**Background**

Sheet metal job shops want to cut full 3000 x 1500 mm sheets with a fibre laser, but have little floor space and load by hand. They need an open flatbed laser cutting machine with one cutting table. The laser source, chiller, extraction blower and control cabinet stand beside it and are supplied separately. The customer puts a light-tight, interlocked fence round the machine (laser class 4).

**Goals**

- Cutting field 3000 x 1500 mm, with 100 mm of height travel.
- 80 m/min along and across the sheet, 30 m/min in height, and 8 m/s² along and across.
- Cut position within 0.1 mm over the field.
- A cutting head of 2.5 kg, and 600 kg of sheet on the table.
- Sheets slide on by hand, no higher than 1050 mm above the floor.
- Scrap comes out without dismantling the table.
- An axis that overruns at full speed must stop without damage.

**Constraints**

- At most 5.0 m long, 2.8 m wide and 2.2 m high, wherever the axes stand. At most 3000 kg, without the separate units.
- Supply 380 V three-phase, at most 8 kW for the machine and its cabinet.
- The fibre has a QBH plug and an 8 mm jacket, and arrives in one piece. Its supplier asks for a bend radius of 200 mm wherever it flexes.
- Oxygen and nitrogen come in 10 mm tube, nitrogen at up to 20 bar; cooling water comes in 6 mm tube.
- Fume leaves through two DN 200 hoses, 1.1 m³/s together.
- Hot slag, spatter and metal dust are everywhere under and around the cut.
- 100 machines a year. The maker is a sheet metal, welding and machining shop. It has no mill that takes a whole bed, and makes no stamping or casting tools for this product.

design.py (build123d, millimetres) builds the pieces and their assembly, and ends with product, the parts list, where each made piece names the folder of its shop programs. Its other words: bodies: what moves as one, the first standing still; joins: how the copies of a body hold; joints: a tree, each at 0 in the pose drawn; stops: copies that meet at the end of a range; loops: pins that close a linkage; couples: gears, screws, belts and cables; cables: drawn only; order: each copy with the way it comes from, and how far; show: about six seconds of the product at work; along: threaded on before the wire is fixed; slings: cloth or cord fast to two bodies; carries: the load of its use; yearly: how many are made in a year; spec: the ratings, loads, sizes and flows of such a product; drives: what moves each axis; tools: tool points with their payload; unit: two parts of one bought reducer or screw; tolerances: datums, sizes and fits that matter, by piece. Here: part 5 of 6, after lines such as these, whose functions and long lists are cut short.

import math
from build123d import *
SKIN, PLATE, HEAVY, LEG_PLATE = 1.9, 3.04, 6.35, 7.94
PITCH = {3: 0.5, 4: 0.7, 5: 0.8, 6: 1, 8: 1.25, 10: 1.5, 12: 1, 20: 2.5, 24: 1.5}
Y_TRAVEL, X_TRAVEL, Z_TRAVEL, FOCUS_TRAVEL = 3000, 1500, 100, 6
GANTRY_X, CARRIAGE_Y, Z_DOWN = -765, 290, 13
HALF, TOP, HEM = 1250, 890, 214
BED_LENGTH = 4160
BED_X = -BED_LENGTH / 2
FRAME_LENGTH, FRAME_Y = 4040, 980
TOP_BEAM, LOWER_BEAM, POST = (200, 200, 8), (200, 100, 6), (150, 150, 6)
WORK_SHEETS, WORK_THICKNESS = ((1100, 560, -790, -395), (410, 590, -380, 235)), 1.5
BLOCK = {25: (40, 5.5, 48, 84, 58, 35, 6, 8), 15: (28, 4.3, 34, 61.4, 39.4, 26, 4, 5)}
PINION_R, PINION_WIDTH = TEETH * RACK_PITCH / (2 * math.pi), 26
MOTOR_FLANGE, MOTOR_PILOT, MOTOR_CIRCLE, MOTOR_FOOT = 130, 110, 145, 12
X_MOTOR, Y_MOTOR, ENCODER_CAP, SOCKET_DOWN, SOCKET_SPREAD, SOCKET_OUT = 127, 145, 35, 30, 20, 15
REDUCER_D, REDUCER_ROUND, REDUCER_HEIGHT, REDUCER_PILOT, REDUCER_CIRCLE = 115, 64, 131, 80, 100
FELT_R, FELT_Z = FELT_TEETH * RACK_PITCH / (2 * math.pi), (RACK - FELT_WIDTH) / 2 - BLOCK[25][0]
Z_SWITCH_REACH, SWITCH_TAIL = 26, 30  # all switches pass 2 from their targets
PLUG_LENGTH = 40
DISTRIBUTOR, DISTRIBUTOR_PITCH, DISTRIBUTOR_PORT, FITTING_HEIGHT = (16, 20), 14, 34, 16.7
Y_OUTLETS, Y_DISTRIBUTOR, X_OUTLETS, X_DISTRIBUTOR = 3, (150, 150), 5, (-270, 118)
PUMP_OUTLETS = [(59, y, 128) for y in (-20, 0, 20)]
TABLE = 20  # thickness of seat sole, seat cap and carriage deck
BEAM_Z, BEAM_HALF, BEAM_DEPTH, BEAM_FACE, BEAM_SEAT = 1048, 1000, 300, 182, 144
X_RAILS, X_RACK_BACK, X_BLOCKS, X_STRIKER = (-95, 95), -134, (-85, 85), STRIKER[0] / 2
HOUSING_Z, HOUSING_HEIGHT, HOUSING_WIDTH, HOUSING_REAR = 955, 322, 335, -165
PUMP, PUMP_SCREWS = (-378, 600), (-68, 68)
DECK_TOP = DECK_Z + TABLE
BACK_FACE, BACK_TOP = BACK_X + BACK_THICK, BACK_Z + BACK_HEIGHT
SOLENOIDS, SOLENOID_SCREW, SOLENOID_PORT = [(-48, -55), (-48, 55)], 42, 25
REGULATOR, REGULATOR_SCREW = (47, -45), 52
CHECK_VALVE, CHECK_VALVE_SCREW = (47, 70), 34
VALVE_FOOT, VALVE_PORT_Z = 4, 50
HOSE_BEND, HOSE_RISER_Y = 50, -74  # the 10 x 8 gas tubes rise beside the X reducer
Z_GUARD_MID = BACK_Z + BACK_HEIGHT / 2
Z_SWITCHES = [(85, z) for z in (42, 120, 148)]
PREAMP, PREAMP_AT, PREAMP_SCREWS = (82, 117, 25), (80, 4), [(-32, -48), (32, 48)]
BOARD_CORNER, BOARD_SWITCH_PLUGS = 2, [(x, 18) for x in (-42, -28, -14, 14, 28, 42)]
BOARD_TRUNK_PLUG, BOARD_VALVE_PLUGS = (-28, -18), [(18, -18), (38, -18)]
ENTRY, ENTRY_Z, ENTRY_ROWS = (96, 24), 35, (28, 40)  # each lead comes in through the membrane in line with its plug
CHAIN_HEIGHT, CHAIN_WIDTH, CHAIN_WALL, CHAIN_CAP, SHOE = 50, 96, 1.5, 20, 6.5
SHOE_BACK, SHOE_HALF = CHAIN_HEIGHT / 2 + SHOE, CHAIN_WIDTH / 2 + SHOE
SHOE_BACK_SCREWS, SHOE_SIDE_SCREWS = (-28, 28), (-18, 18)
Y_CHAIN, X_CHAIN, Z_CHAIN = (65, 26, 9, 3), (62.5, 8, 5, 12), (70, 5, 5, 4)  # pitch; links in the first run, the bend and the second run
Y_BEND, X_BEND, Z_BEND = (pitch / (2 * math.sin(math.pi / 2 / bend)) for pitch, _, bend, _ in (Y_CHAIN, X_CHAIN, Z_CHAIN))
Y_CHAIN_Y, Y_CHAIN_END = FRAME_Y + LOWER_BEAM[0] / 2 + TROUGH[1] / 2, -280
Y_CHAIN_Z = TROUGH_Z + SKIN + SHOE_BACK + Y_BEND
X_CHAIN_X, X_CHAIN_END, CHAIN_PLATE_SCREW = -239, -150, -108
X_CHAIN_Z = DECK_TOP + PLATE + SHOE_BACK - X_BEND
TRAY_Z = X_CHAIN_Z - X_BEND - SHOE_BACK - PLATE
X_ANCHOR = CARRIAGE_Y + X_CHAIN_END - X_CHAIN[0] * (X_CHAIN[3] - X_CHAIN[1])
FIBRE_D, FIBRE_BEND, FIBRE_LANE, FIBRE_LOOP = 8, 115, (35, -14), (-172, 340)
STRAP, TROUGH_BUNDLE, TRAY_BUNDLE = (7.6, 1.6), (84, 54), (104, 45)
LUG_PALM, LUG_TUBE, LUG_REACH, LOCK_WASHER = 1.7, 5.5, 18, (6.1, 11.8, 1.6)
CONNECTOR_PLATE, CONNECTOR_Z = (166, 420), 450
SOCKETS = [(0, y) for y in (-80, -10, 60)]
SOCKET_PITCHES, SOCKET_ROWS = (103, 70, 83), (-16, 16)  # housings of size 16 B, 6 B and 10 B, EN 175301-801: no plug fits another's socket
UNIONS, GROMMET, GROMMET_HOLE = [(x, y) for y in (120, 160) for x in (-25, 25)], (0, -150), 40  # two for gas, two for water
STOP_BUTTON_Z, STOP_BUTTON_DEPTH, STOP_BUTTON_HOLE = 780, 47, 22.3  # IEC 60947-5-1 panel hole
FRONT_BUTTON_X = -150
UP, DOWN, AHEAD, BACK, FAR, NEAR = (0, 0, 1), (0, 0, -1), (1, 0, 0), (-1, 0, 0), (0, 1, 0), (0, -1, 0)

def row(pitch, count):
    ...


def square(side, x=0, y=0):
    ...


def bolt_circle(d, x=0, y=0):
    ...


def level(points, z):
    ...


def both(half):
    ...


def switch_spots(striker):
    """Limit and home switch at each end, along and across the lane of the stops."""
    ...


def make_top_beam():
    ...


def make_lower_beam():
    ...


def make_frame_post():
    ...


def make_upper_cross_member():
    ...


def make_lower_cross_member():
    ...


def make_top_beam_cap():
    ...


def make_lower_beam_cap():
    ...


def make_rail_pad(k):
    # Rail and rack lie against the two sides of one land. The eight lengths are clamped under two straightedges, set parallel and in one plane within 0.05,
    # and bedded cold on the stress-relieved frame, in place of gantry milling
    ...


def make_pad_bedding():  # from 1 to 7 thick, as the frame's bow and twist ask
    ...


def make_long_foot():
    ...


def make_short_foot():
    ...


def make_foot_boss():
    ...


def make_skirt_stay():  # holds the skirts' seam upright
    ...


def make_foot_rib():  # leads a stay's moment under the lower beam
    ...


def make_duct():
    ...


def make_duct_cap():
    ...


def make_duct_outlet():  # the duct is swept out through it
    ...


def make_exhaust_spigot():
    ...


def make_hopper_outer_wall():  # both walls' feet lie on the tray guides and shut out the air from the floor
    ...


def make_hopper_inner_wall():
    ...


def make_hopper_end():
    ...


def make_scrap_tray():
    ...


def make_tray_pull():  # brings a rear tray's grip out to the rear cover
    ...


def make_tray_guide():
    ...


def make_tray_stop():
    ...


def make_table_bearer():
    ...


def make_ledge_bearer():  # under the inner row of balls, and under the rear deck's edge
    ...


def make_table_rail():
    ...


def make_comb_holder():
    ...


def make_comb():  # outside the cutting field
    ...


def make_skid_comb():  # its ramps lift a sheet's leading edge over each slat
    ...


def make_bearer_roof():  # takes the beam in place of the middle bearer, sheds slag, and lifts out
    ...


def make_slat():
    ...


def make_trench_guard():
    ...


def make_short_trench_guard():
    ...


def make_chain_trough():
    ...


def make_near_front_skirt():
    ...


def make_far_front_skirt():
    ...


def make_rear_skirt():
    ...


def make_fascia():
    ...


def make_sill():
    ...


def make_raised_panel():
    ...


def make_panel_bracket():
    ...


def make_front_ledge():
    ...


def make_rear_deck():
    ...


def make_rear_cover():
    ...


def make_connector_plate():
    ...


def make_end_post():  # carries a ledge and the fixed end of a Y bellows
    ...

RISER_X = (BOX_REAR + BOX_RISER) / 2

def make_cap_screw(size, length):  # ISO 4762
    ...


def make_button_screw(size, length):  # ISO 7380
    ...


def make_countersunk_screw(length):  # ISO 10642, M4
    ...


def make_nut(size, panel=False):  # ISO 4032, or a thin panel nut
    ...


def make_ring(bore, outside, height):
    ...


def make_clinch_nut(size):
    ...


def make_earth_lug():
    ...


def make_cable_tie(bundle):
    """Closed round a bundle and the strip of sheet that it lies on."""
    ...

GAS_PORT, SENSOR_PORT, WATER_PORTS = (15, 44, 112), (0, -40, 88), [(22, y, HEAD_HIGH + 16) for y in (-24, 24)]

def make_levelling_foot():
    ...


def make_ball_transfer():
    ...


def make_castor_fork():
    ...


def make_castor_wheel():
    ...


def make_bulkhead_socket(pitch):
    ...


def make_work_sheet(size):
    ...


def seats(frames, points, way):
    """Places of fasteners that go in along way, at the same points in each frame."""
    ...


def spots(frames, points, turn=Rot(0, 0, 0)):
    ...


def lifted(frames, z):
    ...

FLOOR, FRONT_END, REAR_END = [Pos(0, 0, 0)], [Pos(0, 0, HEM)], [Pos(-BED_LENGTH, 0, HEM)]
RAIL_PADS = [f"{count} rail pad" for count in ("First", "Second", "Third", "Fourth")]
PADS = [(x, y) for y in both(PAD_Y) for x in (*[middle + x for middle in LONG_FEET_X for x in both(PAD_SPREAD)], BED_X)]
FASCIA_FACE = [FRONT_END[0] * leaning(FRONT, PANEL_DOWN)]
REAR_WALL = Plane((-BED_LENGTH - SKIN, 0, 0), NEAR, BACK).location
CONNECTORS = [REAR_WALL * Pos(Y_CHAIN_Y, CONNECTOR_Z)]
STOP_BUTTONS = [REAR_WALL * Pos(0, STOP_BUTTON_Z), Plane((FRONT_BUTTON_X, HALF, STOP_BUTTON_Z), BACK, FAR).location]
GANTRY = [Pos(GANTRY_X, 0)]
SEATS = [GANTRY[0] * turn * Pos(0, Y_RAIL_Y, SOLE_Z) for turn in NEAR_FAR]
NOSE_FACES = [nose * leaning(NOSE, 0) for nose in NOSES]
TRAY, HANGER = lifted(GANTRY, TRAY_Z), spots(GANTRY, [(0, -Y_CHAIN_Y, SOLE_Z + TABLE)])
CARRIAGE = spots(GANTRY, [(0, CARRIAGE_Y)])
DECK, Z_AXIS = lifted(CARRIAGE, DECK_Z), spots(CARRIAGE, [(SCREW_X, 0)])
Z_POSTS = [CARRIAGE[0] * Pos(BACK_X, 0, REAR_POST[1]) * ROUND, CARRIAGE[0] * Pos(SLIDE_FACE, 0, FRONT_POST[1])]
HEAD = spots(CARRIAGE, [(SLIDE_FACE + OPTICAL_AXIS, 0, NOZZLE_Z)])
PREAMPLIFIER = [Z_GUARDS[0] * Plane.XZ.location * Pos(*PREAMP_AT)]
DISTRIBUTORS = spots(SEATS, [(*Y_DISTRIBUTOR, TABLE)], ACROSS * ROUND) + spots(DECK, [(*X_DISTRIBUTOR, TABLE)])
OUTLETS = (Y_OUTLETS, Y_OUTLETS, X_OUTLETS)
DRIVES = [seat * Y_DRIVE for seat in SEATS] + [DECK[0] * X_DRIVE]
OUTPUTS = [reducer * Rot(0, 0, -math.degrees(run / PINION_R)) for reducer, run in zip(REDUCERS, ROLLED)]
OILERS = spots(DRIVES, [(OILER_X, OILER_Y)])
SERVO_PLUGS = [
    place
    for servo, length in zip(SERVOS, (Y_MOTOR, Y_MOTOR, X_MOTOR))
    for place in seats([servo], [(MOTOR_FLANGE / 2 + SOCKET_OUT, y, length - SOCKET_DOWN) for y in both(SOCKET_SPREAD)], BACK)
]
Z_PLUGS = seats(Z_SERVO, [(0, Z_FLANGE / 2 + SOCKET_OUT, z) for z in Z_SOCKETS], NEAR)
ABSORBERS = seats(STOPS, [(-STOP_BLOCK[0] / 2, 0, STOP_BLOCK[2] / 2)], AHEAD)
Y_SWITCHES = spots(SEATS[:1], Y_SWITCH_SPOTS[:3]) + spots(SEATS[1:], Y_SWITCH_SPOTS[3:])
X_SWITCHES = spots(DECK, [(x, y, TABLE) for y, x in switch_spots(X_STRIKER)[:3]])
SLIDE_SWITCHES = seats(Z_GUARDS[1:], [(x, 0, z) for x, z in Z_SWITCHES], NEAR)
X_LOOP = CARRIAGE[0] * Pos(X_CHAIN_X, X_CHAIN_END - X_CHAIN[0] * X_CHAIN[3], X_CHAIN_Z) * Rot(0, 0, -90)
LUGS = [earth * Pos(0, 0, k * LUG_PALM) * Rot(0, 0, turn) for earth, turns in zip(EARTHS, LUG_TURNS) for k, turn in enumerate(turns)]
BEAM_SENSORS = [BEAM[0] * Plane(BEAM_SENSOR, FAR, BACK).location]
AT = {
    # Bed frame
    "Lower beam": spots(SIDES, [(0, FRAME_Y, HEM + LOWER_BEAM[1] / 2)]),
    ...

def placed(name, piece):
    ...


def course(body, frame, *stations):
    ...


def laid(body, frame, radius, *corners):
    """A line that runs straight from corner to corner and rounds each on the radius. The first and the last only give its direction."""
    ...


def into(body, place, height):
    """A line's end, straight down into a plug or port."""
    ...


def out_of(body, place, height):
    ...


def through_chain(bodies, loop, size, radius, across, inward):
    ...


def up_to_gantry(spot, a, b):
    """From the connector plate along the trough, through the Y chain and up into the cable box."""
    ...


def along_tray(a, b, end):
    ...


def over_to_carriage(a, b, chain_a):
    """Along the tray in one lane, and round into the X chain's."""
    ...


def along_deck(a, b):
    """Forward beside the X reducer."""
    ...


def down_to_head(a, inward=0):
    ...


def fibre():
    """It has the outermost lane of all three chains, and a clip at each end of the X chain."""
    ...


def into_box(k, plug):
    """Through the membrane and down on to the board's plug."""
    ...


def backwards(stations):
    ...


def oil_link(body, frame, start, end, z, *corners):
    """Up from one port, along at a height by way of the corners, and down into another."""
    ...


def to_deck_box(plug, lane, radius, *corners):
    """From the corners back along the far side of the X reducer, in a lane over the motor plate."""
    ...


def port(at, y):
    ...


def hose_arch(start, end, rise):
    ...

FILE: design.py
def cables():
    lines = []

    def line(d, finish, *parts):
        lines.append({"d": d, "finish": finish, "through": [station for part in parts for station in part]})

    def on_gantry(*stations):
        return course("gantry", GANTRY[0], *stations)

    def on_carriage(*stations):
        return course("carriage", CARRIAGE[0], *stations)

    def to_carriage(spot, a, b):
        return up_to_gantry(spot, a, b) + over_to_carriage(a, b, a) + along_deck(a, b)

    def to_gas_valve(spot, a, crossing, knee, valve, y):
        b, inlet = -14, (valve[0], valve[1] + y)
        leave = level([(X_CHAIN_X - crossing * a, along) for along in (X_CHAIN_END, HOSE_RISER_Y)], X_CHAIN_Z + X_BEND + b)
        arch = laid("carriage", CARRIAGE[0], HOSE_BEND, *leave, knee, (*inlet, knee[2]), (*inlet, 0))
        way, heel = up_to_gantry(spot, a, b), Vector(RISER_X - b, a - Y_CHAIN_Y, Y_CHAIN_Z + Y_BEND - b)
        way[-2:-2] = laid("gantry", GANTRY[0], HOSE_BEND, heel + AHEAD, heel, heel + UP)
        return way + over_to_carriage(a, b, crossing * a)[:-1] + on_carriage((leave[0], FAR)) + arch + into("carriage", port(valve, y), VALVE_PORT_Z)

    def to_z_chain(y):
        return on_carriage(((-85, y / 4 - 100, 1345), (1, 0, 1.5)), ((0, y / 2 - 55, 1400), (1, 1, 0)), ((60, y, 1410), AHEAD)) + down_to_head(y)

    def pin(socket, x):
        return SOCKETS[socket][0] + x, SOCKETS[socket][1]

    def near_window(y, z, way=AHEAD):
        return on_gantry(((HOUSING_REAR, y, z), way))

    def from_gantry_board(plug, a, z):
        x, y = -plug[0], -BEAM_HALF - PLATE - ENTRY_ROWS[plug not in BOARD_SWITCH_PLUGS]
        leave = backwards(into_box(0, plug)) + laid("gantry", GANTRY[0], 15, (x, y, 1120), (x, y, 1090), (x, -1142, 1090), (-95, -1142, 1090), (-95, -1138, z), (HOUSING_REAR, -1138, z))
        return leave + near_window(-1138, z, BACK) + on_gantry(((RISER_X + a, -1020, TRAY_Z + 8), FAR))

    black, white = "black rubber", "white plastic"
    # Y motors: power and encoder
    for k, (d, a) in enumerate(((11, 21), (7, 35))):
        line(d, black, up_to_gantry(pin(k, -24), a, 14), into("gantry", SERVO_PLUGS[k], 110), into("gantry", SERVO_PLUGS[k], PLUG_LENGTH))
    for k, (d, a) in enumerate(((11, -21), (7, -7))):
        past_pump = on_gantry(*[((a - 296, y, TRAY_Z + 12), FAR) for y in (420, 925)])
        line(d, black, up_to_gantry(pin(k, -8), a, 14), along_tray(a, 14, 100), past_pump, into("gantry", SERVO_PLUGS[2 + k], 105), into("gantry", SERVO_PLUGS[2 + k], PLUG_LENGTH))
    # X motor: both leads arch over its top
    for k, (d, a) in enumerate(((11, 35), (7, 21))):
        arch = on_carriage(((X_CHAIN_X - 2 * a + 18, -86, 1345), UP), ((-255, -78, 1500), (0.4, 0.1, 1)), ((-140, 20 * k - 55, 1585 - 4 * k), AHEAD), ((-25 - 8 * k, 40 * k - 20, 1538), DOWN))
        line(d, black, up_to_gantry(pin(k, 8), a, 0), over_to_carriage(a, 0, a), arch, into("carriage", SERVO_PLUGS[4 + k], PLUG_LENGTH))
    # Z motor with its brake, and its encoder
    for k, (d, a) in enumerate(((9, 7), (7, -7))):
        z = Z_PLUGS[k].position.Z
        sweep = on_carriage(((-100 - 9 * k, -82, 1380), UP), ((30, 20, 1455 + 10 * k), (0.6, 1, 0)), ((170, 135, z), AHEAD))
        line(d, black, to_carriage(pin(k, 24), a, 0), sweep, into("carriage", Z_PLUGS[k], PLUG_LENGTH))
    # Trunks to the two junction boards
    x, y = -BOARD_TRUNK_PLUG[0], -BEAM_HALF - PLATE - ENTRY_ROWS[1]
    over_motor = laid("gantry", GANTRY[0], 24, (HOUSING_REAR, -1122, 1000), (-125, -1122, 1000), (-75, -1165, 1084), (x, -1165, 1084), (x, y, 1084), (x, y, 1120))
    line(8, black, up_to_gantry(pin(2, -24), 7, 14), near_window(-1122, 1000), over_motor, into_box(0, BOARD_TRUNK_PLUG))
    z = DECK_TOP + ENTRY_ROWS[1]
    behind_reducer = on_carriage(((-240, -62, z - 8), (-0.5, 1, 0)), ((-275, -5, z - 8), (-1, 1, 0)))
    line(8, black, to_carriage(pin(2, -8), -21, 0)[:-1], behind_reducer, into_box(1, BOARD_TRUNK_PLUG))
    # Height sensor: to the preamplifier, and from there to the nozzle
    top, bottom = (PREAMPLIFIER[0] * Plane((20, way * (PREAMP[1] / 2 + 10), PREAMP[2] / 2), z_dir=(0, way, 0)).location for way in (1, -1))
    line(5, black, to_carriage(pin(2, 8), -35, 0), on_carriage(((-60, -125, 1290), AHEAD), ((200, -148, 1295), AHEAD)), into("carriage", top, 0))
    line(4, black, out_of("carriage", bottom, 0), on_carriage(((335, -120, 1075), (1, 0.4, 0))), into("head", HEAD[0] * Pos(*SENSOR_PORT), 0))
    # Gas: oxygen through the proportional valve and its solenoid, nitrogen through the other, both through the check valves to the head
    line(6, black, to_carriage(pin(2, 24), -35, 14), on_carriage(((-110, -100, 1370), UP), ((-20, -70, 1430), AHEAD)), into("carriage", port(REGULATOR, 0), 115))
    line(10, white, to_gas_valve(UNIONS[0], 35, -1, (-165, -110, 1420), REGULATOR, -35))
    line(10, white, to_gas_valve(UNIONS[1], -21, 1, (-180, -75, 1380), SOLENOIDS[0], -SOLENOID_PORT))
    line(10, white, hose_arch(port(REGULATOR, 35), port(SOLENOIDS[1], -SOLENOID_PORT), 55))
    line(10, white, hose_arch(port(SOLENOIDS[0], SOLENOID_PORT), port(CHECK_VALVE, -18), 75))
    line(10, white, hose_arch(port(SOLENOIDS[1], SOLENOID_PORT), port(CHECK_VALVE, 18), 50))
    line(10, white, out_of("carriage", port(CHECK_VALVE, 0), VALVE_PORT_Z), on_carriage(((75, 38, 1390), (1, -0.3, 1.2))), down_to_head(34), into("head", HEAD[0] * Pos(*GAS_PORT), 170), into("head", HEAD[0] * Pos(*GAS_PORT), 0))
    # Cooling water there and back, and the fibre
    for spot, a, at in zip(UNIONS[2:], (-7, 7), WATER_PORTS):
        line(6, white, to_carriage(spot, a, -14), to_z_chain(2.5 * a), into("head", HEAD[0] * Pos(*at), 60), into("head", HEAD[0] * Pos(*at), 0))
    line(FIBRE_D, "yellow plastic", fibre())
    # Earth: from the power socket to frame, gantry beam, carriage and slide
    green, lane = "green plastic", (21, -14)
    lugs = seats(LUGS, [(LUG_REACH, 0, LUG_TUBE / 2)], BACK)
    line(5, green, into("bed", CONNECTORS[0] * Pos(*pin(0, 0)), -20), into("bed", lugs[0], 0))
    across = on_gantry(((-260, 230, 1115), AHEAD))
    line(5, green, out_of("bed", lugs[1], 0), up_to_gantry(pin(0, 0), *lane)[1:], along_tray(*lane, 0), across, into("gantry", lugs[2], 0))
    over_valves = on_carriage(((-85, -112, 1345), (1, 0, 1.5)), ((90, -110, 1385), AHEAD))
    line(5, green, out_of("gantry", lugs[3], 0), over_to_carriage(*lane, lane[0])[3:], along_deck(*lane), over_valves, into("carriage", lugs[4], 0))
    round_post = on_carriage(((120, -68, 1365), BACK), ((60, -52, 1385), FAR))
    down_post = course("head", Z_POSTS[1], ((24, -34, 130), DOWN), ((20, -38, 5), DOWN))
    line(5, green, out_of("carriage", lugs[5], 0), round_post, down_to_head(-34), down_post, into("head", lugs[6], 0))
    # Switches, solenoids and pump
    for switch, plug in zip(Y_SWITCHES[:3], BOARD_SWITCH_PLUGS):
        x, y = switch.position.X - GANTRY_X, switch.position.Y
        beside, entry = math.copysign(110 + plug[0] / 2, x), (-plug[0], -BEAM_HALF - PLATE - ENTRY_ROWS[0])
        way = laid("gantry", GANTRY[0], 15, (x, y, 0), (x, y, 840), (beside, -1020, 900), (beside, -1020, 1090), (*entry, 1090), (*entry, 1120))
        line(4, black, out_of("gantry", switch, SWITCH_TAIL), way, into_box(0, plug))
    far_end = on_gantry(((-325, 480, TRAY_Z + 8), FAR), ((-325, 925, TRAY_Z + 8), FAR), ((-120, 990, 835), AHEAD), ((120, 990, 835), AHEAD))
    line(4, black, from_gantry_board(BOARD_SWITCH_PLUGS[3], 54, 985), far_end, into("gantry", Y_SWITCHES[3], SWITCH_TAIL))
    pump = TRAY[0] * Pos(*PUMP, PLATE)
    line(5, black, from_gantry_board(BOARD_VALVE_PLUGS[0], 47, 996), course("gantry", pump, ((42, -420, 6), FAR), ((20, -60, 125), FAR)))
    line(4, black, from_gantry_board(BOARD_SWITCH_PLUGS[5], 41, 1008), course("gantry", pump, ((36, -420, 6), FAR), ((5, -60, 125), FAR)))
    # The beam's temperature sensor
    sensor = seats(BEAM_SENSORS, [(LUG_REACH, 0, LUG_TUBE / 2)], BACK)[0]
    over_tray = on_gantry(((-348, 60, TRAY_Z + 8), FAR), ((-260, 400, 1115), AHEAD))
    line(4, black, from_gantry_board(BOARD_SWITCH_PLUGS[4], 35, 974), over_tray, into("gantry", sensor, 0))
    for k, ((y, x), switch, plug) in enumerate(zip(switch_spots(X_STRIKER), X_SWITCHES, BOARD_SWITCH_PLUGS)):
        between_valves = [(x, y, 0), *level([(x, y), (x, 5 * k - 12), (-85, 5 * k - 12)], 1305 + 5 * k)]
        line(4, black, out_of("carriage", switch, SWITCH_TAIL), to_deck_box(plug, k, 15, *between_valves))
    for k, ((x, z), switch, plug) in enumerate(zip(Z_SWITCHES, SLIDE_SWITCHES, BOARD_SWITCH_PLUGS[3:])):
        x, z = BACK_FACE + x, Z_GUARD_MID + z
        round_gusset = [(x, 0, z), (x, 160, z), (x - 45, 150, 1300 + 5 * k), (40, 138, 1300 + 5 * k), (-80, 110, 1300 + 5 * k)]
        line(4, black, out_of("carriage", switch, SWITCH_TAIL), to_deck_box(plug, 3 + k, 15, *round_gusset))
    for k, (valve, plug) in enumerate(zip(SOLENOIDS, BOARD_VALVE_PLUGS)):
        line(5, black, out_of("carriage", port(valve, 0), 78), to_deck_box(plug, 6 + k, 15, (*valve, 0), (*valve, 1350), (-85, valve[1], 1350)))
    # The stop buttons' two channels, in series through both
    for x in both(4):
        behind = course("bed", REAR_WALL, ((200, STOP_BUTTON_Z + x, -30), AHEAD), ((Y_CHAIN_Y - 80, STOP_BUTTON_Z + x, -30), AHEAD), ((Y_CHAIN_Y + 52 + x, CONNECTOR_Z + 160, -55), NEAR))
        line(4, black, course("bed", STOP_BUTTONS[0], ((x, 0, -STOP_BUTTON_DEPTH), DOWN)), behind, out_of("bed", CONNECTORS[0] * Pos(*pin(2, x)), -20))
    rear, side, shelf = 30 - BED_LENGTH, FRAME_Y + POST[0] / 2 + 8, HEM + LOWER_BEAM[1] + 3
    across_rear = level([(-BED_LENGTH, 0), (rear + 50, 0), (rear, 200), (rear, 1120)], STOP_BUTTON_Z)
    on_lower_beam = level([(rear, 1120), (rear + 150, side), (FRONT_BUTTON_X - 150, side), (FRONT_BUTTON_X, 1120)], shelf)
    way = laid("bed", FLOOR[0], 20, *across_rear, *on_lower_beam, *level([(FRONT_BUTTON_X, 1120), (FRONT_BUTTON_X, HALF)], STOP_BUTTON_Z))
    line(6, black, into("bed", STOP_BUTTONS[0], -STOP_BUTTON_DEPTH), way, out_of("bed", STOP_BUTTONS[1], -STOP_BUTTON_DEPTH))
    # Oil: from the pump to a distributor on each sole and on the deck
    ports = [spots([bar], [(x, 0, DISTRIBUTOR_PORT) for x in row(DISTRIBUTOR_PITCH, outlets + 1)]) for bar, outlets in zip(DISTRIBUTORS, OUTLETS)]
    near, far = (tuple(inlet.position - GANTRY[0].position)[:2] for inlet, *_ in ports[:2])
    floor, chain = TRAY_Z + 24, (X_CHAIN_X - 21, X_CHAIN_Z - X_BEND - 14)
    runs = (
        [(-296, 450, floor), (-296, -1060, floor), (-296, -1060, 850), (*near, 850), (*near, 0)],
        [(chain[0], 450, floor + 30), (chain[0], 50, floor + 30), (chain[0], -30, chain[1]), (chain[0], X_ANCHOR, chain[1])],
        [(-290, 800, floor), (-290, 1020, floor), (-290, 1150, 850), (100, 1150, 850), (*far, 850), (*far, 0)],
    )
    ride = through_chain(("gantry", "carriage"), X_LOOP, X_CHAIN, X_BEND, -21, -14) + on_carriage(((-305, -20, 1335), FAR), ((-305, 80, 1335), FAR))
    ends = into("gantry", ports[0][0], 0), ride + into("carriage", ports[2][0], 0), into("gantry", ports[1][0], 0)
    for outlet, run, end in zip(PUMP_OUTLETS, runs, ends):
        x, y, z = (pump * Pos(*outlet)).position - GANTRY[0].position
        line(4, "clear", on_gantry(((x, y, z), AHEAD)), laid("gantry", GANTRY[0], 20, (x, y, z), (run[0][0], y, z), *run), end)
    # and from there to each guide block and felt wheel
    fittings, oilers = lifted(AT["Oil fitting"], FITTING_HEIGHT), lifted(OILERS, TABLE + 12)
    for k, seat in enumerate(SEATS):
        line(4, "clear", oil_link("gantry", seat, ports[k][1], oilers[k], 82))
        line(4, "clear", oil_link("gantry", seat, ports[k][2], fittings[2 * k + 1], 88, (172, 110), (172, 0)))
        line(4, "clear", oil_link("gantry", seat, ports[k][3], fittings[2 * k], 78, (Y_DISTRIBUTOR[0], 22), (-170, 22)))
    lanes = ([(-80, 118), (-80, 0)], [(-95, 118)], [(-75, 118), (-75, 8), (95, 8)], [(-75, 118), (-75, 14), (70, 14)], [])
    for k, (end, lane) in enumerate(zip([*fittings[4:], oilers[2]], lanes)):
        line(4, "clear", oil_link("carriage", DECK[0], ports[2][k + 1], end, 96 - 5 * k, *lane))
    return lines


# ---------------------------------------------------------------- joins and order of assembly


def every(*pieces):
    return [f"{piece}-{k + 1}" for piece in pieces for k in range(len(AT[piece]))]


def some(piece, *numbers):
    return [f"{piece}-{k}" for k in numbers]


def share(k, count, *pieces):
    """The k-th of so many equal shares of each piece's copies."""
    return [copy for piece in pieces for n in [len(AT[piece]) // count] for copy in every(piece)[k * n : (k + 1) * n]]


def joined(how, copies, others):
    """Each of copies to its share of the others."""
    return [[copy, others[k * len(others) // len(copies)], how] for k, copy in enumerate(copies)]


def put(copies, way=UP, travel=400):
    return [{"put": copies, "from": list(way), "travel": travel}]


def fit(copies, travel=45):
    """Steps that put copies in along their own axes, piece by piece."""
    steps = {}
    for copy in copies:
        piece, _, number = copy.rpartition("-")
        way = tuple(round(v, 5) + 0.0 for v in Plane(AT[piece][int(number) - 1]).z_dir)
        steps.setdefault((piece, way), []).append(copy)
    return [step for (_, way), together in steps.items() for step in put(together, way, travel)]


def reach_in(copies, *moves):
    return [{"put": copies, "path": [list(move) for move in moves]}]


def singly(copies, way=UP, travel=400):
    return [step for copy in copies for step in put([copy], way, travel)]


def aside(name, steps, way=UP, travel=600, path=None):
    return [{"group": name, "steps": steps}] + (reach_in([f"@{name}"], *path) if path else put([f"@{name}"], way, travel))


HEAD_PARTS = ("Head body", "Collimator tube", "Fibre socket", "Collimating lens", "Protective window", "Window drawer", "Nozzle cone", "Ceramic ring", "Lock ring", "Nozzle")
HANDS = ("Near", "Far")
Y_COVERS = [f"Y {side} {end} bellows" for end in ("rear", "front") for side in ("near", "far")]
STRIKER_PARTS = ("Striker", "Striker screw", "Striker pin")

def joins():
    welds = [
        (every("Frame post"), every("Lower beam")),
        (every("Frame post"), every("Top beam")),
        (every("Lower cross member") * 2, every("Lower beam")),
        (every("Upper cross member") * 2, every("Top beam")),
        (every("Top beam cap"), every("Top beam")),
        (every("Lower beam cap"), every("Lower beam")),
        (every("Long foot"), every("Lower beam")),
        (every("Short foot"), every("Lower beam") + some("Lower cross member", 1, 4)),
        (every("Foot boss"), [*some("Long foot", 1, 1, 2, 2), "Short foot-1", *some("Long foot", 3, 3, 4, 4), "Short foot-2"]),
        (every("Skirt stay", "Foot rib"), some("Short foot", 1, 2, 1, 2)),
        (every("Chain trough"), ["Lower beam-1"]),
        (every("Duct") * 4, every("Lower cross member")),
        (every("Duct cap"), every("Duct")),
        (every("Duct outlet"), every("Duct")),
        (every("Exhaust spigot"), every("Duct outlet")),
        (every("Hopper end"), every("Hopper outer wall")),
        (every("Hopper end"), every("Hopper inner wall")),
        (every("Hopper end"), some("Upper cross member", 1, 2, 2, 1, 2, 3, 3, 2)),
        (every("Table bearer"), every("Upper cross member")),
        (every("Table bearer") * 2, every("Table rail")),
        (every("Ledge bearer"), some("Table bearer", 3, 1)),
        (every("Comb holder"), some("Table bearer", 2, 3, 2, 1)),
        (every("Tray guide"), some("Lower cross member", 3, 1)),
        (every("Tray guide", "Tray stop"), ["Lower cross member-2"]),
        (every("Tray pull"), some("Scrap tray", 3, 4)),
        (every("Panel bracket"), every("Raised panel")),
        (every("Near housing side", "Far housing side"), every("Near housing hood", "Far housing hood")),
        (every("Housing front"), every("Near housing hood", "Far housing hood")),
        (every("Housing cheek"), every("Housing front")),
        (every("Housing stud"), every("Housing panel")),
        (every("Cable box lid", "Cable box side"), every("Near housing hood")),
        (every("Cable box lid"), every("Cable box side")),
    ]
    presses = [
        *[(share(k, 2, "Y rack pin"), share(k, 2, *RAIL_PADS)) for k in range(2)],  # rack pins are only a light drive fit, m6 in H7, upright over a floor
        (every("X rack pin", "Beam dowel"), every("Gantry beam")),
        *[(share(k, 3, "Stop pin"), share(k, 2, RAIL_PADS[0], RAIL_PADS[-1])) for k in range(2)],
        (share(2, 3, "Stop pin"), every("Gantry beam")),
        (every("Striker pin"), every("Striker")),
        (every("Leg pin"), every("Seat leg")),
        (every("Z dowel", "Deck pin", "Top plate pin"), every("Back plate")),
        (every("Seam clinch nut"), every("Rear skirt")),
        (every("Rear skirt clinch nut"), every("Rear skirt")),
        (every("Front skirt clinch nut"), every("Near front skirt", "Far front skirt")),
        (every("End cover clinch nut"), every("Sill", "Rear cover")),
        (every("Ledge clinch nut"), every("Near front skirt", "Far front skirt", "Rear skirt")),
        (every("Sill clinch nut"), every("Sill")),
        (every("Panel clinch nut"), every("Panel bracket")),
        (every("Plate clinch nut"), every("Rear cover")),
        (every("Socket clinch nut"), every("Connector plate")),
        *[(every(f"Post {part} clinch nut"), every("End post")) for part in ("top", "web")],
        *[(every(f"{part} clinch nut"), every("Beam end plate")) for part in ("Hood", "X frame")],
        (every("Tray clinch nut"), every("Cable tray")),
        (every("Preamplifier clinch nut"), every("Near Z guard")),
        (every("Box clinch nut"), ["Beam end plate-1"]),
    ]
    clamps = [
        (every("Reducer input"), every("Y servo rotor", "X servo rotor")),
        (every("Coupling") * 2, every("Ball screw", "Z servo rotor")),
    ]
    rests = [(every("Slat"), some(kind, k, k + 2)) for kind in ("Comb", "Skid comb") for k in (1, 2)]
    rests += [(every(kind), some("Comb holder", k, k + 2)) for kind in ("Comb", "Skid comb") for k in (1, 2)]
    rests += [(every("Bearer roof") * 2, some("Comb holder", 1, 3))]
    for name, (length, _, x, _) in zip(("Steel work sheet-1", "Stainless work sheet-1"), WORK_SHEETS):
        under = [slat for slat, place in zip(every("Slat"), AT["Slat"]) if abs(place.position.X - x) < length / 2 - 5]
        rests.append(([name] * 2, [under[0], under[-1]]))
    ties = [(every("Trough tie"), ["Chain trough-1"]), (every("Tray tie"), every("Cable tray"))]  # each a closed ring through two slots
    glued = [(every("Edge trim"), every("Near housing hood", "Far housing hood"))] + [(every("Pad bedding"), every(name)) for name in ("Top beam", *RAIL_PADS)]
    kinds = {"weld": welds, "press": presses, "clamp": clamps, "rests": rests, "linked": ties, "glue": glued}
    return [join for how, pairs in kinds.items() for copies, others in pairs for join in joined(how, copies, others)]


def clinched(copy, nuts, way=UP, travel=400):
    """A sheet piece gets its nuts on the press before it is fitted."""
    return aside(f"{copy.lower()} with nuts", put([copy]) + fit(nuts, 20), way, travel)


def earth_steps(k):
    return [step for copy in every("Earth lug")[2 * k : 2 * k + 2] + share(k, 4, "Earth washer", "Earth screw") for step in fit([copy])]


def stop_steps(*numbers):
    """Each stop block gets its absorber on the bench, and is screwed down and pinned."""
    steps = []
    for k in numbers:
        facing = Plane(ABSORBERS[k]).z_dir
        bench = put(share(k, 6, "Stop block")) + put(share(k, 6, "Shock absorber", "Absorber plunger"), facing, 110) + fit(share(k, 6, "Absorber nut"), 60)
        steps += aside(f"stop {k + 1}", bench) + fit(share(k, 6, "Stop screw", "Stop pin"), 60)
    return steps


def frame_steps():
    steps = put(every("Lower beam")) + put(every("Lower cross member")) + put(every("Long foot", "Short foot"), DOWN, 100) + fit(every("Foot boss"), 100)
    steps += put(every("Frame post")) + put(every("Duct")) + fit(every("Duct cap", "Duct outlet", "Exhaust spigot")) + put(every("Top beam")) + put(every("Upper cross member"))
    steps += fit(every("Top beam cap", "Lower beam cap")) + singly(every("Chain trough"), NEAR)
    steps += put(every("Skirt stay")) + put(every("Foot rib", "Tray guide", "Tray stop"), DOWN, 100)
    for k in range(4):
        ends = share(k, 4, "Hopper end")
        steps += aside(f"hopper {k + 1}", put(ends) + put(share(k, 4, "Hopper outer wall", "Hopper inner wall"), UP, 600))
    steps += put(every("Table bearer")) + put(every("Table rail")) + put(every("Ledge bearer", "Comb holder"))
    for k in range(len(PADS)):
        steps += aside(f"foot {k + 1}", put(some("Levelling foot", k + 1)) + put(some("Foot lock nut", k + 1), UP, 80), DOWN, 80)
    steps += [{"put": every("Pad bedding"), "in_place": "poured"}] + put(every(*RAIL_PADS)) + fit(every("Pad screw"))
    steps += put(every("Y rail")) + fit(every("Y rail screw")) + singly(every("Y rack", "Y short rack")) + fit(every("Y rack screw", "Y rack pin"))
    steps += put(some("Y guide block", 2, 3), AHEAD, 950) + put(some("Y guide block", 1, 4), AHEAD, 600)
    steps += stop_steps(0, 1, 2, 3) + put(every("Trench guard", "Short trench guard")) + fit(every("Guard screw"))
    for k, post in enumerate(every("End post")):
        steps += clinched(post, share(k, 4, "Post top clinch nut", "Post web clinch nut"))
    steps += fit(every("End post screw")) + put(every("Comb", "Skid comb")) + put(every("Bearer roof")) + put(every("Slat")) + earth_steps(0)
    return steps + put(every("Y drag chain", "Y chain bracket"), UP, 800) + fit(share(0, 2, "Y chain screw"))


def drive_steps(k):
    """One rack drive: built on the bench, lowered in clear of the rack, and jacked into mesh."""

    def own(*pieces):
        return share(k, 3, *pieces)

    case, servo, rotor = (every(f"Y {part}", f"X {part}")[k] for part in ("reducer case", "servo motor", "servo rotor"))
    key, back = Plane(OUTPUTS[k]).x_dir, Plane(DRIVES[k]).y_dir
    bench = put([case, *own("Reducer output", "Reducer input")]) + put(own("Motor plate"), DOWN, 120) + fit(own("Reducer screw, thread lock"))
    bench += put(own("Pinion key"), key, 30) + put(own("Pinion"), DOWN, 40) + fit(own("Pinion washer", "Pinion screw, thread lock"))
    steps = aside(f"{RACK_DRIVES[k]} drive", bench, path=[back * 6, (0, 0, 100), back * 180])
    steps += fit(own("Motor plate washer", "Motor plate screw")) + put(own("Jack block"), UP, 40) + fit(own("Jack block screw"))
    steps += aside(f"{RACK_DRIVES[k]} jack", put(own("Jack screw")) + put(own("Jack lock nut"), -back, 45), back, 45)
    return steps + reach_in([servo, rotor], (0, 0, 70), back * 180) + fit(own("Motor screw, thread lock", "Motor plug")) + fit(own("Hub screw"), 80)


def gantry_steps():
    """Beam and seats are bolted up on the bench, underside up. They are set square there, and drilled and pinned."""
    bench = put(every("Gantry beam"))
    for k, hand in enumerate(HANDS):
        leg = put(share(k, 2, "Seat leg")) + put(share(k, 2, "Seat cap")) + fit(share(2 * k + 1, 4, "Leg screw", "Leg pin"))
        bench += aside(f"{hand.lower()} leg", leg, DOWN, 100) + fit(share(k, 2, "Beam screw"))
        bench += put(share(k, 2, "Seat sole"), DOWN, 100) + fit(share(2 * k, 4, "Leg screw", "Leg pin"))
        bench += put(share(k, 3, "Rack oiler", "Felt wheel"), DOWN, 50) + put(share(k, 3, "Pinion guard"), DOWN, 50) + fit(share(k, 3, "Pinion guard screw"))
    bench += fit(every("Beam dowel")) + [step for k in range(4) for step in fit(share(k, 5, *STRIKER_PARTS), 60)]
    steps = aside("gantry frame", bench) + fit(every("Y block screw")) + put(every("Knee cover"), AHEAD, 60) + fit(every("Knee screw"))
    steps += fit(every("Y oil distributor") + every("Distributor screw")[:4] + share(0, 2, "Oil fitting"))
    steps += put(every("Y chain hanger"), UP, 200) + fit(every("Hanger screw") + share(1, 2, "Y chain screw"))
    steps += put(every("X rail")) + fit(every("X rail screw")) + singly(every("X rack")) + fit(every("X rack screw", "X rack pin"))
    steps += put(some("X guide block", 1, 3), FAR, 900) + put(some("X guide block", 2, 4), FAR, 700)
    steps += stop_steps(4, 5)
    steps += clinched("Cable tray-1", every("Tray clinch nut"), BACK) + fit(every("Tray screw")) + put(every("Oil pump")) + fit(every("Pump screw")) + earth_steps(1) + fit(every("Beam sensor", "Sensor screw"))
    return steps + drive_steps(0) + drive_steps(1) + fit(every("Y switch"), 60)


def carriage_steps():
    spindle = put(every("Ball screw", "Ball nut")) + put(every("Nut housing"), DOWN, 130) + fit(every("Ball nut screw"))
    spindle += put(every("Low bearing inner ring", "Low bearing outer ring"), DOWN, 30) + put(every("Circlip"), DOWN, 20)
    bench = put(every("Back plate")) + put(every("Z rib"), AHEAD) + fit(every("Rib screw")) + put(every("Z rail"), AHEAD) + fit(every("Z rail screw"))
    bench += put(every("Carriage deck"), BACK) + fit(every("Deck screw", "Deck pin")) + put(every("Gusset")) + fit(every("Gusset foot screw", "Gusset face screw"))
    bench += put(some("Z guide block", 1, 3)) + put(some("Z guide block", 2, 4))
    bench += put(every("Bearing block"), AHEAD) + fit(every("Bearing block screw", "Z dowel") + ["Z buffer-1"]) + aside("Z spindle", spindle, UP, 300)
    bench += aside("top plate", put(every("Top plate")) + fit(["Z buffer-2"]), UP, 100) + fit(every("Top plate screw"))
    for k in (1, 2):
        bench += put([f"Top bearing inner ring-{k}", f"Top bearing outer ring-{k}"], UP, 60)
    bench += fit(every("Top plate pin")) + singly(every("Bearing lock nut", "Motor stool", "Coupling"), UP, 80)
    bench += put(every("Z servo motor", "Z brake and encoder", "Z servo rotor"), UP, 60) + fit(every("Z motor screw", "Coupling screw", "Z motor plug"), 90)
    bench += put(every("Z slide"), AHEAD) + fit(every("Z block screw", "Nut housing screw")) + earth_steps(2) + earth_steps(3)
    bench += fit(share(4, 5, *STRIKER_PARTS), 60) + put(share(2, 3, "Rack oiler", "Felt wheel"), DOWN, 50) + put(["Pinion guard-3"], DOWN, 50) + fit(share(2, 3, "Pinion guard screw"))
    steps = aside("carriage", bench) + fit(every("X block screw")) + put(every("X chain plate")) + fit(every("Chain plate screw"))
    steps += fit(every("X oil distributor") + every("Distributor screw")[4:] + share(1, 2, "Oil fitting"))
    steps += put(every("Rear chain post", "Front chain post")) + fit(every("Post screw"))
    steps += drive_steps(2) + fit(every("Clip post")) + put(every("Fibre clip", "Clip liner"), UP, 45) + fit(every("Clip screw"))
    steps += clinched("Near Z guard-1", every("Preamplifier clinch nut"), NEAR)
    steps += aside("far Z guard", put(every("Far Z guard")) + fit(every("Z low switch", "Z switch", "Z switch nut")), FAR, 400)
    steps += fit(every("Z guard screw"), 200) + fit(every("X switch"), 60)
    steps += put(every(*HEAD_PARTS, "Lens holder", "Focusing lens", "Focus dial"), AHEAD, 200) + fit(every("Head screw")) + put(every("Fibre plug"))
    steps += put(share(0, 2, "Gas valve", "Gas valve coil")) + put(share(1, 2, "Gas valve", "Gas valve coil")) + put(every("Proportional valve", "Check valve")) + fit(every("Valve screw"))
    steps += fit(every("Preamplifier", "Preamplifier screw"))
    for k, way in enumerate((NEAR, FAR)):
        steps += clinched(f"Beam end plate-{k + 1}", share(k, 2, "Hood clinch nut", "X frame clinch nut") + every("Box clinch nut") * (k == 0), way, 15)
    steps += fit(every("End plate screw"))
    for k, way in enumerate((NEAR, UP)):
        steps += put(share(k, 2, "Junction box", "Cable entry"), way, 60) + fit(share(k, 2, "Box screw", "Junction board", "Board screw", "Junction box lid", "Lid screw"), 60)
    steps += put(every("X drag chain", "X chain bracket")) + put(every("Z drag chain", "Z chain bracket")) + fit(every("X chain screw", "Z chain screw"))
    return steps + [{"put": every("Trough tie", "Tray tie"), "in_place": "tied"}]


def button_steps(k):
    outward = Plane(STOP_BUTTONS[k]).z_dir
    return put(share(k, 2, "Stop button body", "Stop button head"), outward, 80) + put(share(k, 2, "Stop button nut"), -outward, 60)


def cover_steps():
    steps = put(every(*Y_COVERS), UP, 100) + put(every("X near bellows", "X far bellows"), UP, 60)
    for numbers, x in (((1, 2, 7, 8), 250), ((3, 4, 5, 6), -400)):
        steps += reach_in(some("Y tab screw", *numbers), (0, 0, 20), (x, 0, 0), (0, 0, 300))
    steps += fit(every("Y frame screw", "X tab screw", "X frame screw"), 15)
    for k, hand in enumerate(HANDS):
        housing = put(every(f"{hand} housing hood")) + put(every(f"{hand} housing side"), (NEAR, FAR)[k]) + put(share(k, 2, "Housing front"), AHEAD) + put(share(k, 2, "Housing cheek"), (FAR, NEAR)[k])
        if hand == "Near":
            housing += put(every("Cable box side"), BACK) + put(every("Cable box lid"))
        panel = put(share(k, 2, "Housing panel")) + fit(share(k, 2, "Housing stud"))
        outward = Plane(NOSE_FACES[k]).z_dir
        housing += aside(f"{hand.lower()} panel", panel, outward, 60) + reach_in(share(k, 2, "Housing nut"), outward * -120, (0, 0, -400))
        steps += aside(f"{hand.lower()} housing", housing + put(share(k, 2, "Edge trim"), DOWN, 100))
    steps += fit(every("Hood screw"))
    for k, (hand, way) in enumerate(zip(HANDS, (NEAR, FAR))):
        steps += clinched(f"Rear skirt-{k + 1}", share(k, 2, "Seam clinch nut", "Rear skirt clinch nut") + some("Ledge clinch nut", k + 3), way, 200)
        skirt = put(every(f"{hand} front skirt")) + fit(share(k, 2, "Front skirt clinch nut") + some("Ledge clinch nut", k + 1), 20)
        steps += aside(f"{hand.lower()} front skirt", skirt + button_steps(1) * (hand == "Far"), way, 200)
    steps += fit(every("Skirt screw", "Seam screw"))
    front = put(every("Sill")) + fit(every("Sill clinch nut") + share(0, 2, "End cover clinch nut"), 20) + put(every("Fascia")) + fit(every("Lap screw"))
    panel, outward = put(every("Raised panel")), Plane(FASCIA_FACE[0]).z_dir
    for k, (bracket, nut) in enumerate(zip(every("Panel bracket"), every("Panel clinch nut"))):
        panel += aside(f"panel bracket {k + 1}", put([bracket]) + fit([nut]), -outward, 60)
    front += aside("raised panel", panel, outward, 60) + fit(every("Panel screw"), 150)
    steps += aside("front", front, AHEAD, 300)
    rear = put(every("Rear cover")) + fit(every("Plate clinch nut") + share(1, 2, "End cover clinch nut")) + clinched("Connector plate-1", every("Socket clinch nut"), BACK, 45)
    rear += fit(every("Connector plate screw", "Power socket", "Encoder socket", "Signal socket", "Socket screw", "Gas union", "Gas union nut", "Bulkhead union", "Union nut", "Fibre grommet"))
    rear += button_steps(0)
    steps += aside("rear", rear, BACK, 300) + fit(every("Rear cover screw", "End cover screw"))
    steps += aside("front ledge", put(every("Front ledge")) + fit(every("Ball transfer", "Ball transfer nut")), UP, 45) + put(every("Rear deck")) + fit(every("Ledge screw", "Rear deck screw"))
    steps += reach_in(every("Steel work sheet", "Stainless work sheet"), (0, 0, 3), (1500, 0, 0))
    for k in range(4):
        tray = put(some("Scrap tray", k + 1)) + put(some("Tray pull", k - 1), DOWN, 40) * (k > 1)
        for n in range(4 * k + 1, 4 * k + 5):
            tray += put([f"Castor fork-{n}", f"Castor wheel-{n}"], DOWN, 40)
        steps += aside(f"scrap tray {k + 1}", tray + fit(share(k, 4, "Castor nut")), AHEAD if k < 2 else BACK, 2500)
    return steps


def bodies():
    gantry = every(
        "Y guide block", "Y block screw", "Seat sole", "Seat leg", "Seat cap", "Leg screw", "Leg pin", "Gantry beam", "Beam screw", "Beam dowel", "Knee cover", "Knee screw",
        "X rail", "X rail screw", "X rack", "X rack screw", "X rack pin", "Y oil distributor", "Y reducer case", "Y servo motor", "Y switch", "Y chain hanger", "Hanger screw", "Y tab screw",
        "Cable tray", "Tray screw", "Tray clinch nut", "Oil pump", "Pump screw", "Beam sensor", "Sensor screw", "Beam end plate", "End plate screw", "X frame screw",
        "Near housing hood", "Far housing hood", "Near housing side", "Far housing side", "Housing front", "Housing cheek", "Housing panel", "Housing stud", "Housing nut",
        "Hood screw", "Cable box lid", "Cable box side", "X near bellows", "X far bellows", "Hood clinch nut", "X frame clinch nut", "Box clinch nut", "Tray tie", "Edge trim",
    )
    carriage = every(
        "Carriage deck", "X guide block", "X block screw", "Back plate", "Deck screw", "Gusset", "Gusset foot screw", "Gusset face screw", "X reducer case", "X servo motor", "X switch",
        "Z rib", "Rib screw", "Z rail", "Z rail screw", "Bearing block", "Bearing block screw", "Top plate", "Top plate screw", "Z buffer", "Top bearing outer ring",
        "Low bearing outer ring", "Motor stool", "Z servo motor", "Z brake and encoder", "Z motor screw", "Z motor plug", "Near Z guard", "Far Z guard", "Z guard screw",
        "Z low switch", "Z switch", "Preamplifier", "Preamplifier screw", "Gas valve", "Gas valve coil", "Proportional valve", "Check valve",
        "Valve screw", "X chain plate", "Chain plate screw", "X drag chain", "Z drag chain", "Rear chain post", "X tab screw",
        "Z switch nut", "Preamplifier clinch nut", "Z dowel", "Deck pin", "Top plate pin", "X oil distributor", "Clip post",
    )
    head = every("Z slide", "Z guide block", "Z block screw", "Nut housing", "Nut housing screw", "Ball nut", "Ball nut screw", "Front chain post", *HEAD_PARTS, "Head screw", "Fibre plug")
    drive = ("Motor plate", "Motor plate screw", "Motor plate washer", "Jack block", "Jack block screw", "Jack screw", "Reducer screw, thread lock", "Motor screw, thread lock", "Motor plug", "Rack oiler")
    drive += ("Jack lock nut", "Pinion guard", "Pinion guard screw", "Distributor screw")
    on_both = ("Junction box", "Cable entry", "Box screw", "Junction board", "Board screw", "Junction box lid", "Lid screw", "Oil fitting", "Fibre clip", "Clip liner", "Clip screw")
    gantry += share(0, 3, *drive) + share(1, 3, *drive) + share(0, 2, *on_both, "X chain bracket", "X chain screw") + share(1, 2, "Y chain bracket", "Y chain screw")
    gantry += share(2, 3, "Stop block", "Stop screw", "Stop pin", "Shock absorber", "Absorber plunger", "Absorber nut") + [copy for k in range(4) for copy in share(k, 5, *STRIKER_PARTS)]
    carriage += share(2, 3, *drive) + share(1, 2, *on_both, "X chain bracket", "X chain screw", "Z chain bracket", "Z chain screw") + share(4, 5, *STRIKER_PARTS) + share(0, 2, "Post screw")
    head += share(0, 2, "Z chain bracket", "Z chain screw") + share(1, 2, "Post screw")
    for k, body in enumerate((gantry, carriage, head), 1):
        body += every("Earth lug")[2 * k : 2 * k + 2] + share(k, 4, "Earth washer", "Earth screw")
    found = {"bed": every("Lower beam"), "gantry": gantry, "carriage": carriage, "head": head}
    for k, (name, rotor) in enumerate(zip(RACK_DRIVES, every("Y servo rotor", "X servo rotor"))):
        found[f"{name} pinion"] = share(k, 3, "Reducer output", "Pinion", "Pinion key", "Pinion washer", "Pinion screw, thread lock")
        found[f"{name} rotor"] = [rotor, *share(k, 3, "Reducer input", "Hub screw")]
        found[f"{name} felt wheel"] = share(k, 3, "Felt wheel")
    found["Z spindle"] = every("Ball screw", "Top bearing inner ring", "Low bearing inner ring", "Bearing lock nut", "Circlip", "Coupling", "Coupling screw", "Z servo rotor")
    found["focus dial"], found["focus lens"] = every("Focus dial"), every("Lens holder", "Focusing lens")
    for k, pull in enumerate(([], [], ["Tray pull-1"], ["Tray pull-2"])):
        found[f"scrap tray {k + 1}"] = share(k, 4, "Scrap tray", "Castor fork", "Castor wheel", "Castor nut") + pull
    return found


def joint(name, kind, on, moves, place, axis, **more):
    return {"name": name, "type": kind, "on": on, "moves": moves, "at": list(place.position), "axis": list(axis), **more}


def thread(size, start, end, male=False, pitch=None):
    return {"male": male, "d": size, "pitch": pitch or PITCH[size], "from": list(start), "to": list(end)}


def tapped(points, size, way, depth, male=False, pitch=None):
    return [thread(size, p, Vector(p) + Vector(way) * depth, male, pitch) for p in points]


def stud(size, low, high, pitch=None):
    return [thread(size, (0, 0, low), (0, 0, high), True, pitch)]


def made(material, finish, *names):
    return {name: {"folder": name.lower().replace(" ", "_"), "material": material, "finish": finish} for name in names}


def standard(size, *names, finish="blackened steel"):
    return {name: {"bought": size, "finish": finish} for name in names}


def clinch_nuts(size, *places):
    return standard(f"CLINCH M{size}", *[f"{place} clinch nut" for place in places], finish="zinc steel")


def bought(name, material, finish, grams, threads=(), **more):
    return {"bought": name, "material": material, "finish": finish, "grams": grams, **({"threads": threads} if threads else {}), **more}


def guide(axis, size, length, grams_a_metre, block_grams):
    name = f"profile rail and carriage {size}, standard, {length} long, {26.5 if size == 25 else 11.4} kN"
    top, *_, pitch, screw, deep = BLOCK[size]
    return {
        f"{axis} rail": bought(name, "bearing steel", "ground steel", grams_a_metre * length / 1000),
        f"{axis} guide block": bought(name, "bearing steel", "ground steel", block_grams, tapped(level(square(pitch), top), screw, DOWN, deep)),
    }


def drag_chain(axis, size):
    links = sum(size[1:])
    name = f"enclosed drag chain 50 x 96, {links} links of {size[0]}, with end brackets"
    threads = tapped([(0, y, -SHOE_BACK) for y in SHOE_BACK_SCREWS], 5, UP, SHOE)
    threads += [t for y, way in zip(both(SHOE_HALF), (FAR, NEAR)) for t in tapped([(x, y, 0) for x in SHOE_SIDE_SCREWS], 5, way, SHOE)]
    return {
        f"{axis} drag chain": bought(name, "PA6-GF30", "black plastic", 110 * links, flexible=True),  # stiff links that turn on pivots
        f"{axis} chain bracket": bought(name, "zinc steel", "black paint", 150, threads),
    }


RACK_DRIVES = ("near Y", "far Y", "X")
WHITE, DARK, BLACK, ANODISED = "#e4e4e0 paint", "#3b3d42 paint", "#17181a paint", "#1c1e23 anodised aluminium"
STEEL, SHEET, ALUMINIUM, ALUMINIUM_SHEET = "mild steel S235", "steel DC01", "aluminium 6061-T6", "aluminium 5052-H32"
RACK_SET = "helical rack and pinion set, module 2, 30 teeth, hardened and ground, with an 18-tooth felt oiling wheel on a hollow axle"
REDUCER = "planetary reducer 115, 5:1, 5 arcmin, 150 N m, sealed for life"
Y_SERVO_NAME = "AC servo motor 130, 220 V 1.5 kW, 2000 rpm, 7.2 N m, 17-bit encoder"
X_SERVO_NAME = "AC servo motor 130, 220 V 1 kW, 2000 rpm, 4.8 N m, 17-bit encoder"
Z_SERVO_NAME = "AC servo motor 60, 220 V 400 W, 3000 rpm, 1.27 N m, 17-bit encoder, 24 V brake 1.3 N m"
BALL_SCREW = "ball screw and nut 16 x 10, thread 204 long, 10.8 kN"
CUTTING_HEAD = "fiber laser cutting head, QBH, 100 / 125, manual focus with friction brake, capacitive nozzle"
GAS_VALVE = "solenoid gas valve 2/2, 30 bar, 24 V 8 W"
STOP_BUTTON_NAME = "emergency stop with a 40 mushroom head and two NC blocks in line, 24 V 3 A"
CASTOR = "swivel castor 50 x 18, stem M8 x 15, 40 kg"
ABSORBER = "hydraulic shock absorber M24 x 1.5 with lock nut, stroke 25, 210 J"
SEALED_BOX = "die-cast junction box 160 x 80 x 55, IP65, with lid and membrane cable entry"
P_CLIP = "P-clip 8 mm, band 12 wide, rubber-lined steel, M5"
SWITCH = "inductive proximity switch M12, flush, 4 mm on all metals, 24 V, NPN"
REDUCER_THREADS = tapped(level(bolt_circle(REDUCER_CIRCLE), 0), 8, UP, 18) + tapped(level(bolt_circle(MOTOR_CIRCLE), REDUCER_HEIGHT), 8, DOWN, 18)
DEGREES_A_MM, FELT_DEGREES_A_MM = math.degrees(1 / PINION_R), math.degrees(1 / FELT_R)
Y_FRONT = Y_TRAVEL / 2 - (GANTRY_X - BED_X)


def in_head(point, rise):
    return list((HEAD[0] * Pos(*point) * Pos(0, 0, rise)).position)


def servo_sockets(length):
    return tapped([(MOTOR_FLANGE / 2 + SOCKET_OUT, y, length - SOCKET_DOWN) for y in both(SOCKET_SPREAD)], 23, BACK, 12, True, 1)


if __name__ == "__main__":
    assembly = Compound(children=[
        *placed("Lower beam", make_lower_beam()),  # Lower beam
        *placed("Top beam", make_top_beam()),  # Top beam
        *placed("Frame post", make_frame_post()),  # Frame post
        *placed("Lower cross member", make_lower_cross_member()),  # Lower cross member
        *placed("Upper cross member", make_upper_cross_member()),  # Upper cross member
        *placed("Lower beam cap", make_lower_beam_cap()),  # Lower beam cap
        *placed("Top beam cap", make_top_beam_cap()),  # Top beam cap
        *placed("Pad bedding", make_pad_bedding()),  # Pad bedding
        *placed("First rail pad", make_rail_pad(0)),  # First rail pad
        *placed("Second rail pad", make_rail_pad(1)),  # Second rail pad
        *placed("Third rail pad", make_rail_pad(2)),  # Third rail pad
        *placed("Fourth rail pad", make_rail_pad(3)),  # Fourth rail pad
        *placed("Pad screw", make_cap_screw(8, 25)),  # Pad screw
        *placed("Long foot", make_long_foot()),  # Long foot
        *placed("Short foot", make_short_foot()),  # Short foot
        *placed("Foot boss", make_foot_boss()),  # Foot boss
        *placed("Levelling foot", make_levelling_foot()),  # Levelling foot
        *placed("Foot lock nut", make_nut(20)),  # Foot lock nut
        *placed("Skirt stay", make_skirt_stay()),  # Skirt stay
        *placed("Foot rib", make_foot_rib()),  # Foot rib
        *placed("Chain trough", make_chain_trough()),  # Chain trough
        *placed("Trough tie", make_cable_tie(TROUGH_BUNDLE)),  # Trough tie
        *placed("Earth lug", make_earth_lug()),  # Earth lug
        *placed("Earth washer", make_ring(*LOCK_WASHER)),  # Earth washer
        *placed("Earth screw", make_cap_screw(6, 16)),  # Earth screw
        *placed("Duct", make_duct()),  # Duct
        *placed("Duct cap", make_duct_cap()),  # Duct cap
        *placed("Duct outlet", make_duct_outlet()),  # Duct outlet
        *placed("Exhaust spigot", make_exhaust_spigot()),  # Exhaust spigot
        *placed("Hopper outer wall", make_hopper_outer_wall()),  # Hopper outer wall
        *placed("Hopper inner wall", make_hopper_inner_wall()),  # Hopper inner wall
        *placed("Hopper end", make_hopper_end()),  # Hopper end
        *placed("Tray guide", make_tray_guide()),  # Tray guide
        *placed("Tray stop", make_tray_stop()),  # Tray stop
        *placed("Scrap tray", make_scrap_tray()),  # Scrap tray
        *placed("Tray pull", make_tray_pull()),  # Tray pull
        *placed("Castor fork", make_castor_fork()),  # Castor fork
        *placed("Castor wheel", make_castor_wheel()),  # Castor wheel
        *placed("Castor nut", make_nut(8)),  # Castor nut
        *placed("Table bearer", make_table_bearer()),  # Table bearer
        *placed("Table rail", make_table_rail()),  # Table rail
        *placed("Ledge bearer", make_ledge_bearer()),  # Ledge bearer
        *placed("Comb holder", make_comb_holder()),  # Comb holder
        *placed("Comb", make_comb()),  # Comb
        *placed("Skid comb", make_skid_comb()),  # Skid comb
        *placed("Bearer roof", make_bearer_roof()),  # Bearer roof
        *placed("Slat", make_slat()),  # Slat
        *placed("Trench guard", make_trench_guard()),  # Trench guard
        *placed("Short trench guard", make_short_trench_guard()),  # Short trench guard
        *placed("Guard screw", make_button_screw(5, 8)),  # Guard screw
        *placed("Steel work sheet", make_work_sheet(WORK_SHEETS[0])),  # Steel work sheet
        *placed("Stainless work sheet", make_work_sheet(WORK_SHEETS[1])),  # Stainless work sheet
        *placed("Near front skirt", make_near_front_skirt()),  # Near front skirt
        *placed("Far front skirt", make_far_front_skirt()),  # Far front skirt
        *placed("Rear skirt", make_rear_skirt()),  # Rear skirt
        *placed("Skirt screw", make_button_screw(6, 16)),  # Skirt screw
        *placed("Front skirt clinch nut", make_clinch_nut(6)),  # Front skirt clinch nut
        *placed("Rear skirt clinch nut", make_clinch_nut(6)),  # Rear skirt clinch nut
        *placed("Seam screw", make_button_screw(5, 10)),  # Seam screw
        *placed("Seam clinch nut", make_clinch_nut(5)),  # Seam clinch nut
        *placed("Fascia", make_fascia()),  # Fascia
        *placed("Sill", make_sill()),  # Sill
        *placed("Lap screw", make_button_screw(5, 8)),  # Lap screw
        *placed("Sill clinch nut", make_clinch_nut(5)),  # Sill clinch nut
        *placed("Raised panel", make_raised_panel()),  # Raised panel
        *placed("Panel bracket", make_panel_bracket()),  # Panel bracket
        *placed("Panel clinch nut", make_clinch_nut(5)),  # Panel clinch nut
        *placed("Panel screw", make_button_screw(5, 8)),  # Panel screw
        *placed("End cover screw", make_button_screw(6, 16)),  # End cover screw
        *placed("End cover clinch nut", make_clinch_nut(6)),  # End cover clinch nut
        *placed("End post", make_end_post()),  # End post
        *placed("End post screw", make_cap_screw(8, 12)),  # End post screw
        *placed("Post top clinch nut", make_clinch_nut(4)),  # Post top clinch nut
        *placed("Post web clinch nut", make_clinch_nut(5)),  # Post web clinch nut
        *placed("Front ledge", make_front_ledge()),  # Front ledge
        *placed("Ball transfer", make_ball_transfer()),  # Ball transfer
        *placed("Ball transfer nut", make_nut(8)),  # Ball transfer nut
        *placed("Rear deck", make_rear_deck()),  # Rear deck
        *placed("Ledge screw", make_countersunk_screw(10)),  # Ledge screw
        *placed("Rear deck screw", make_button_screw(4, 10)),  # Rear deck screw
        *placed("Ledge clinch nut", make_clinch_nut(4)),  # Ledge clinch nut
        *placed("Rear cover", make_rear_cover()),  # Rear cover
        *placed("Rear cover screw", make_button_screw(5, 8)),  # Rear cover screw
        *placed("Connector plate", make_connector_plate()),  # Connector plate
        *placed("Connector plate screw", make_button_screw(5, 8)),  # Connector plate screw
        *placed("Plate clinch nut", make_clinch_nut(5)),  # Plate clinch nut
        *placed("Power socket", make_bulkhead_socket(SOCKET_PITCHES[0])),  # Power socket
        *placed("Encoder socket", make_bulkhead_socket(SOCKET_PITCHES[1])),  # Encoder socket
        *placed("Signal socket", make_bulkhead_socket(SOCKET_PITCHES[2])),  # Signal socket
        *placed("Socket screw", make_cap_screw(4, 10)),  # Socket screw
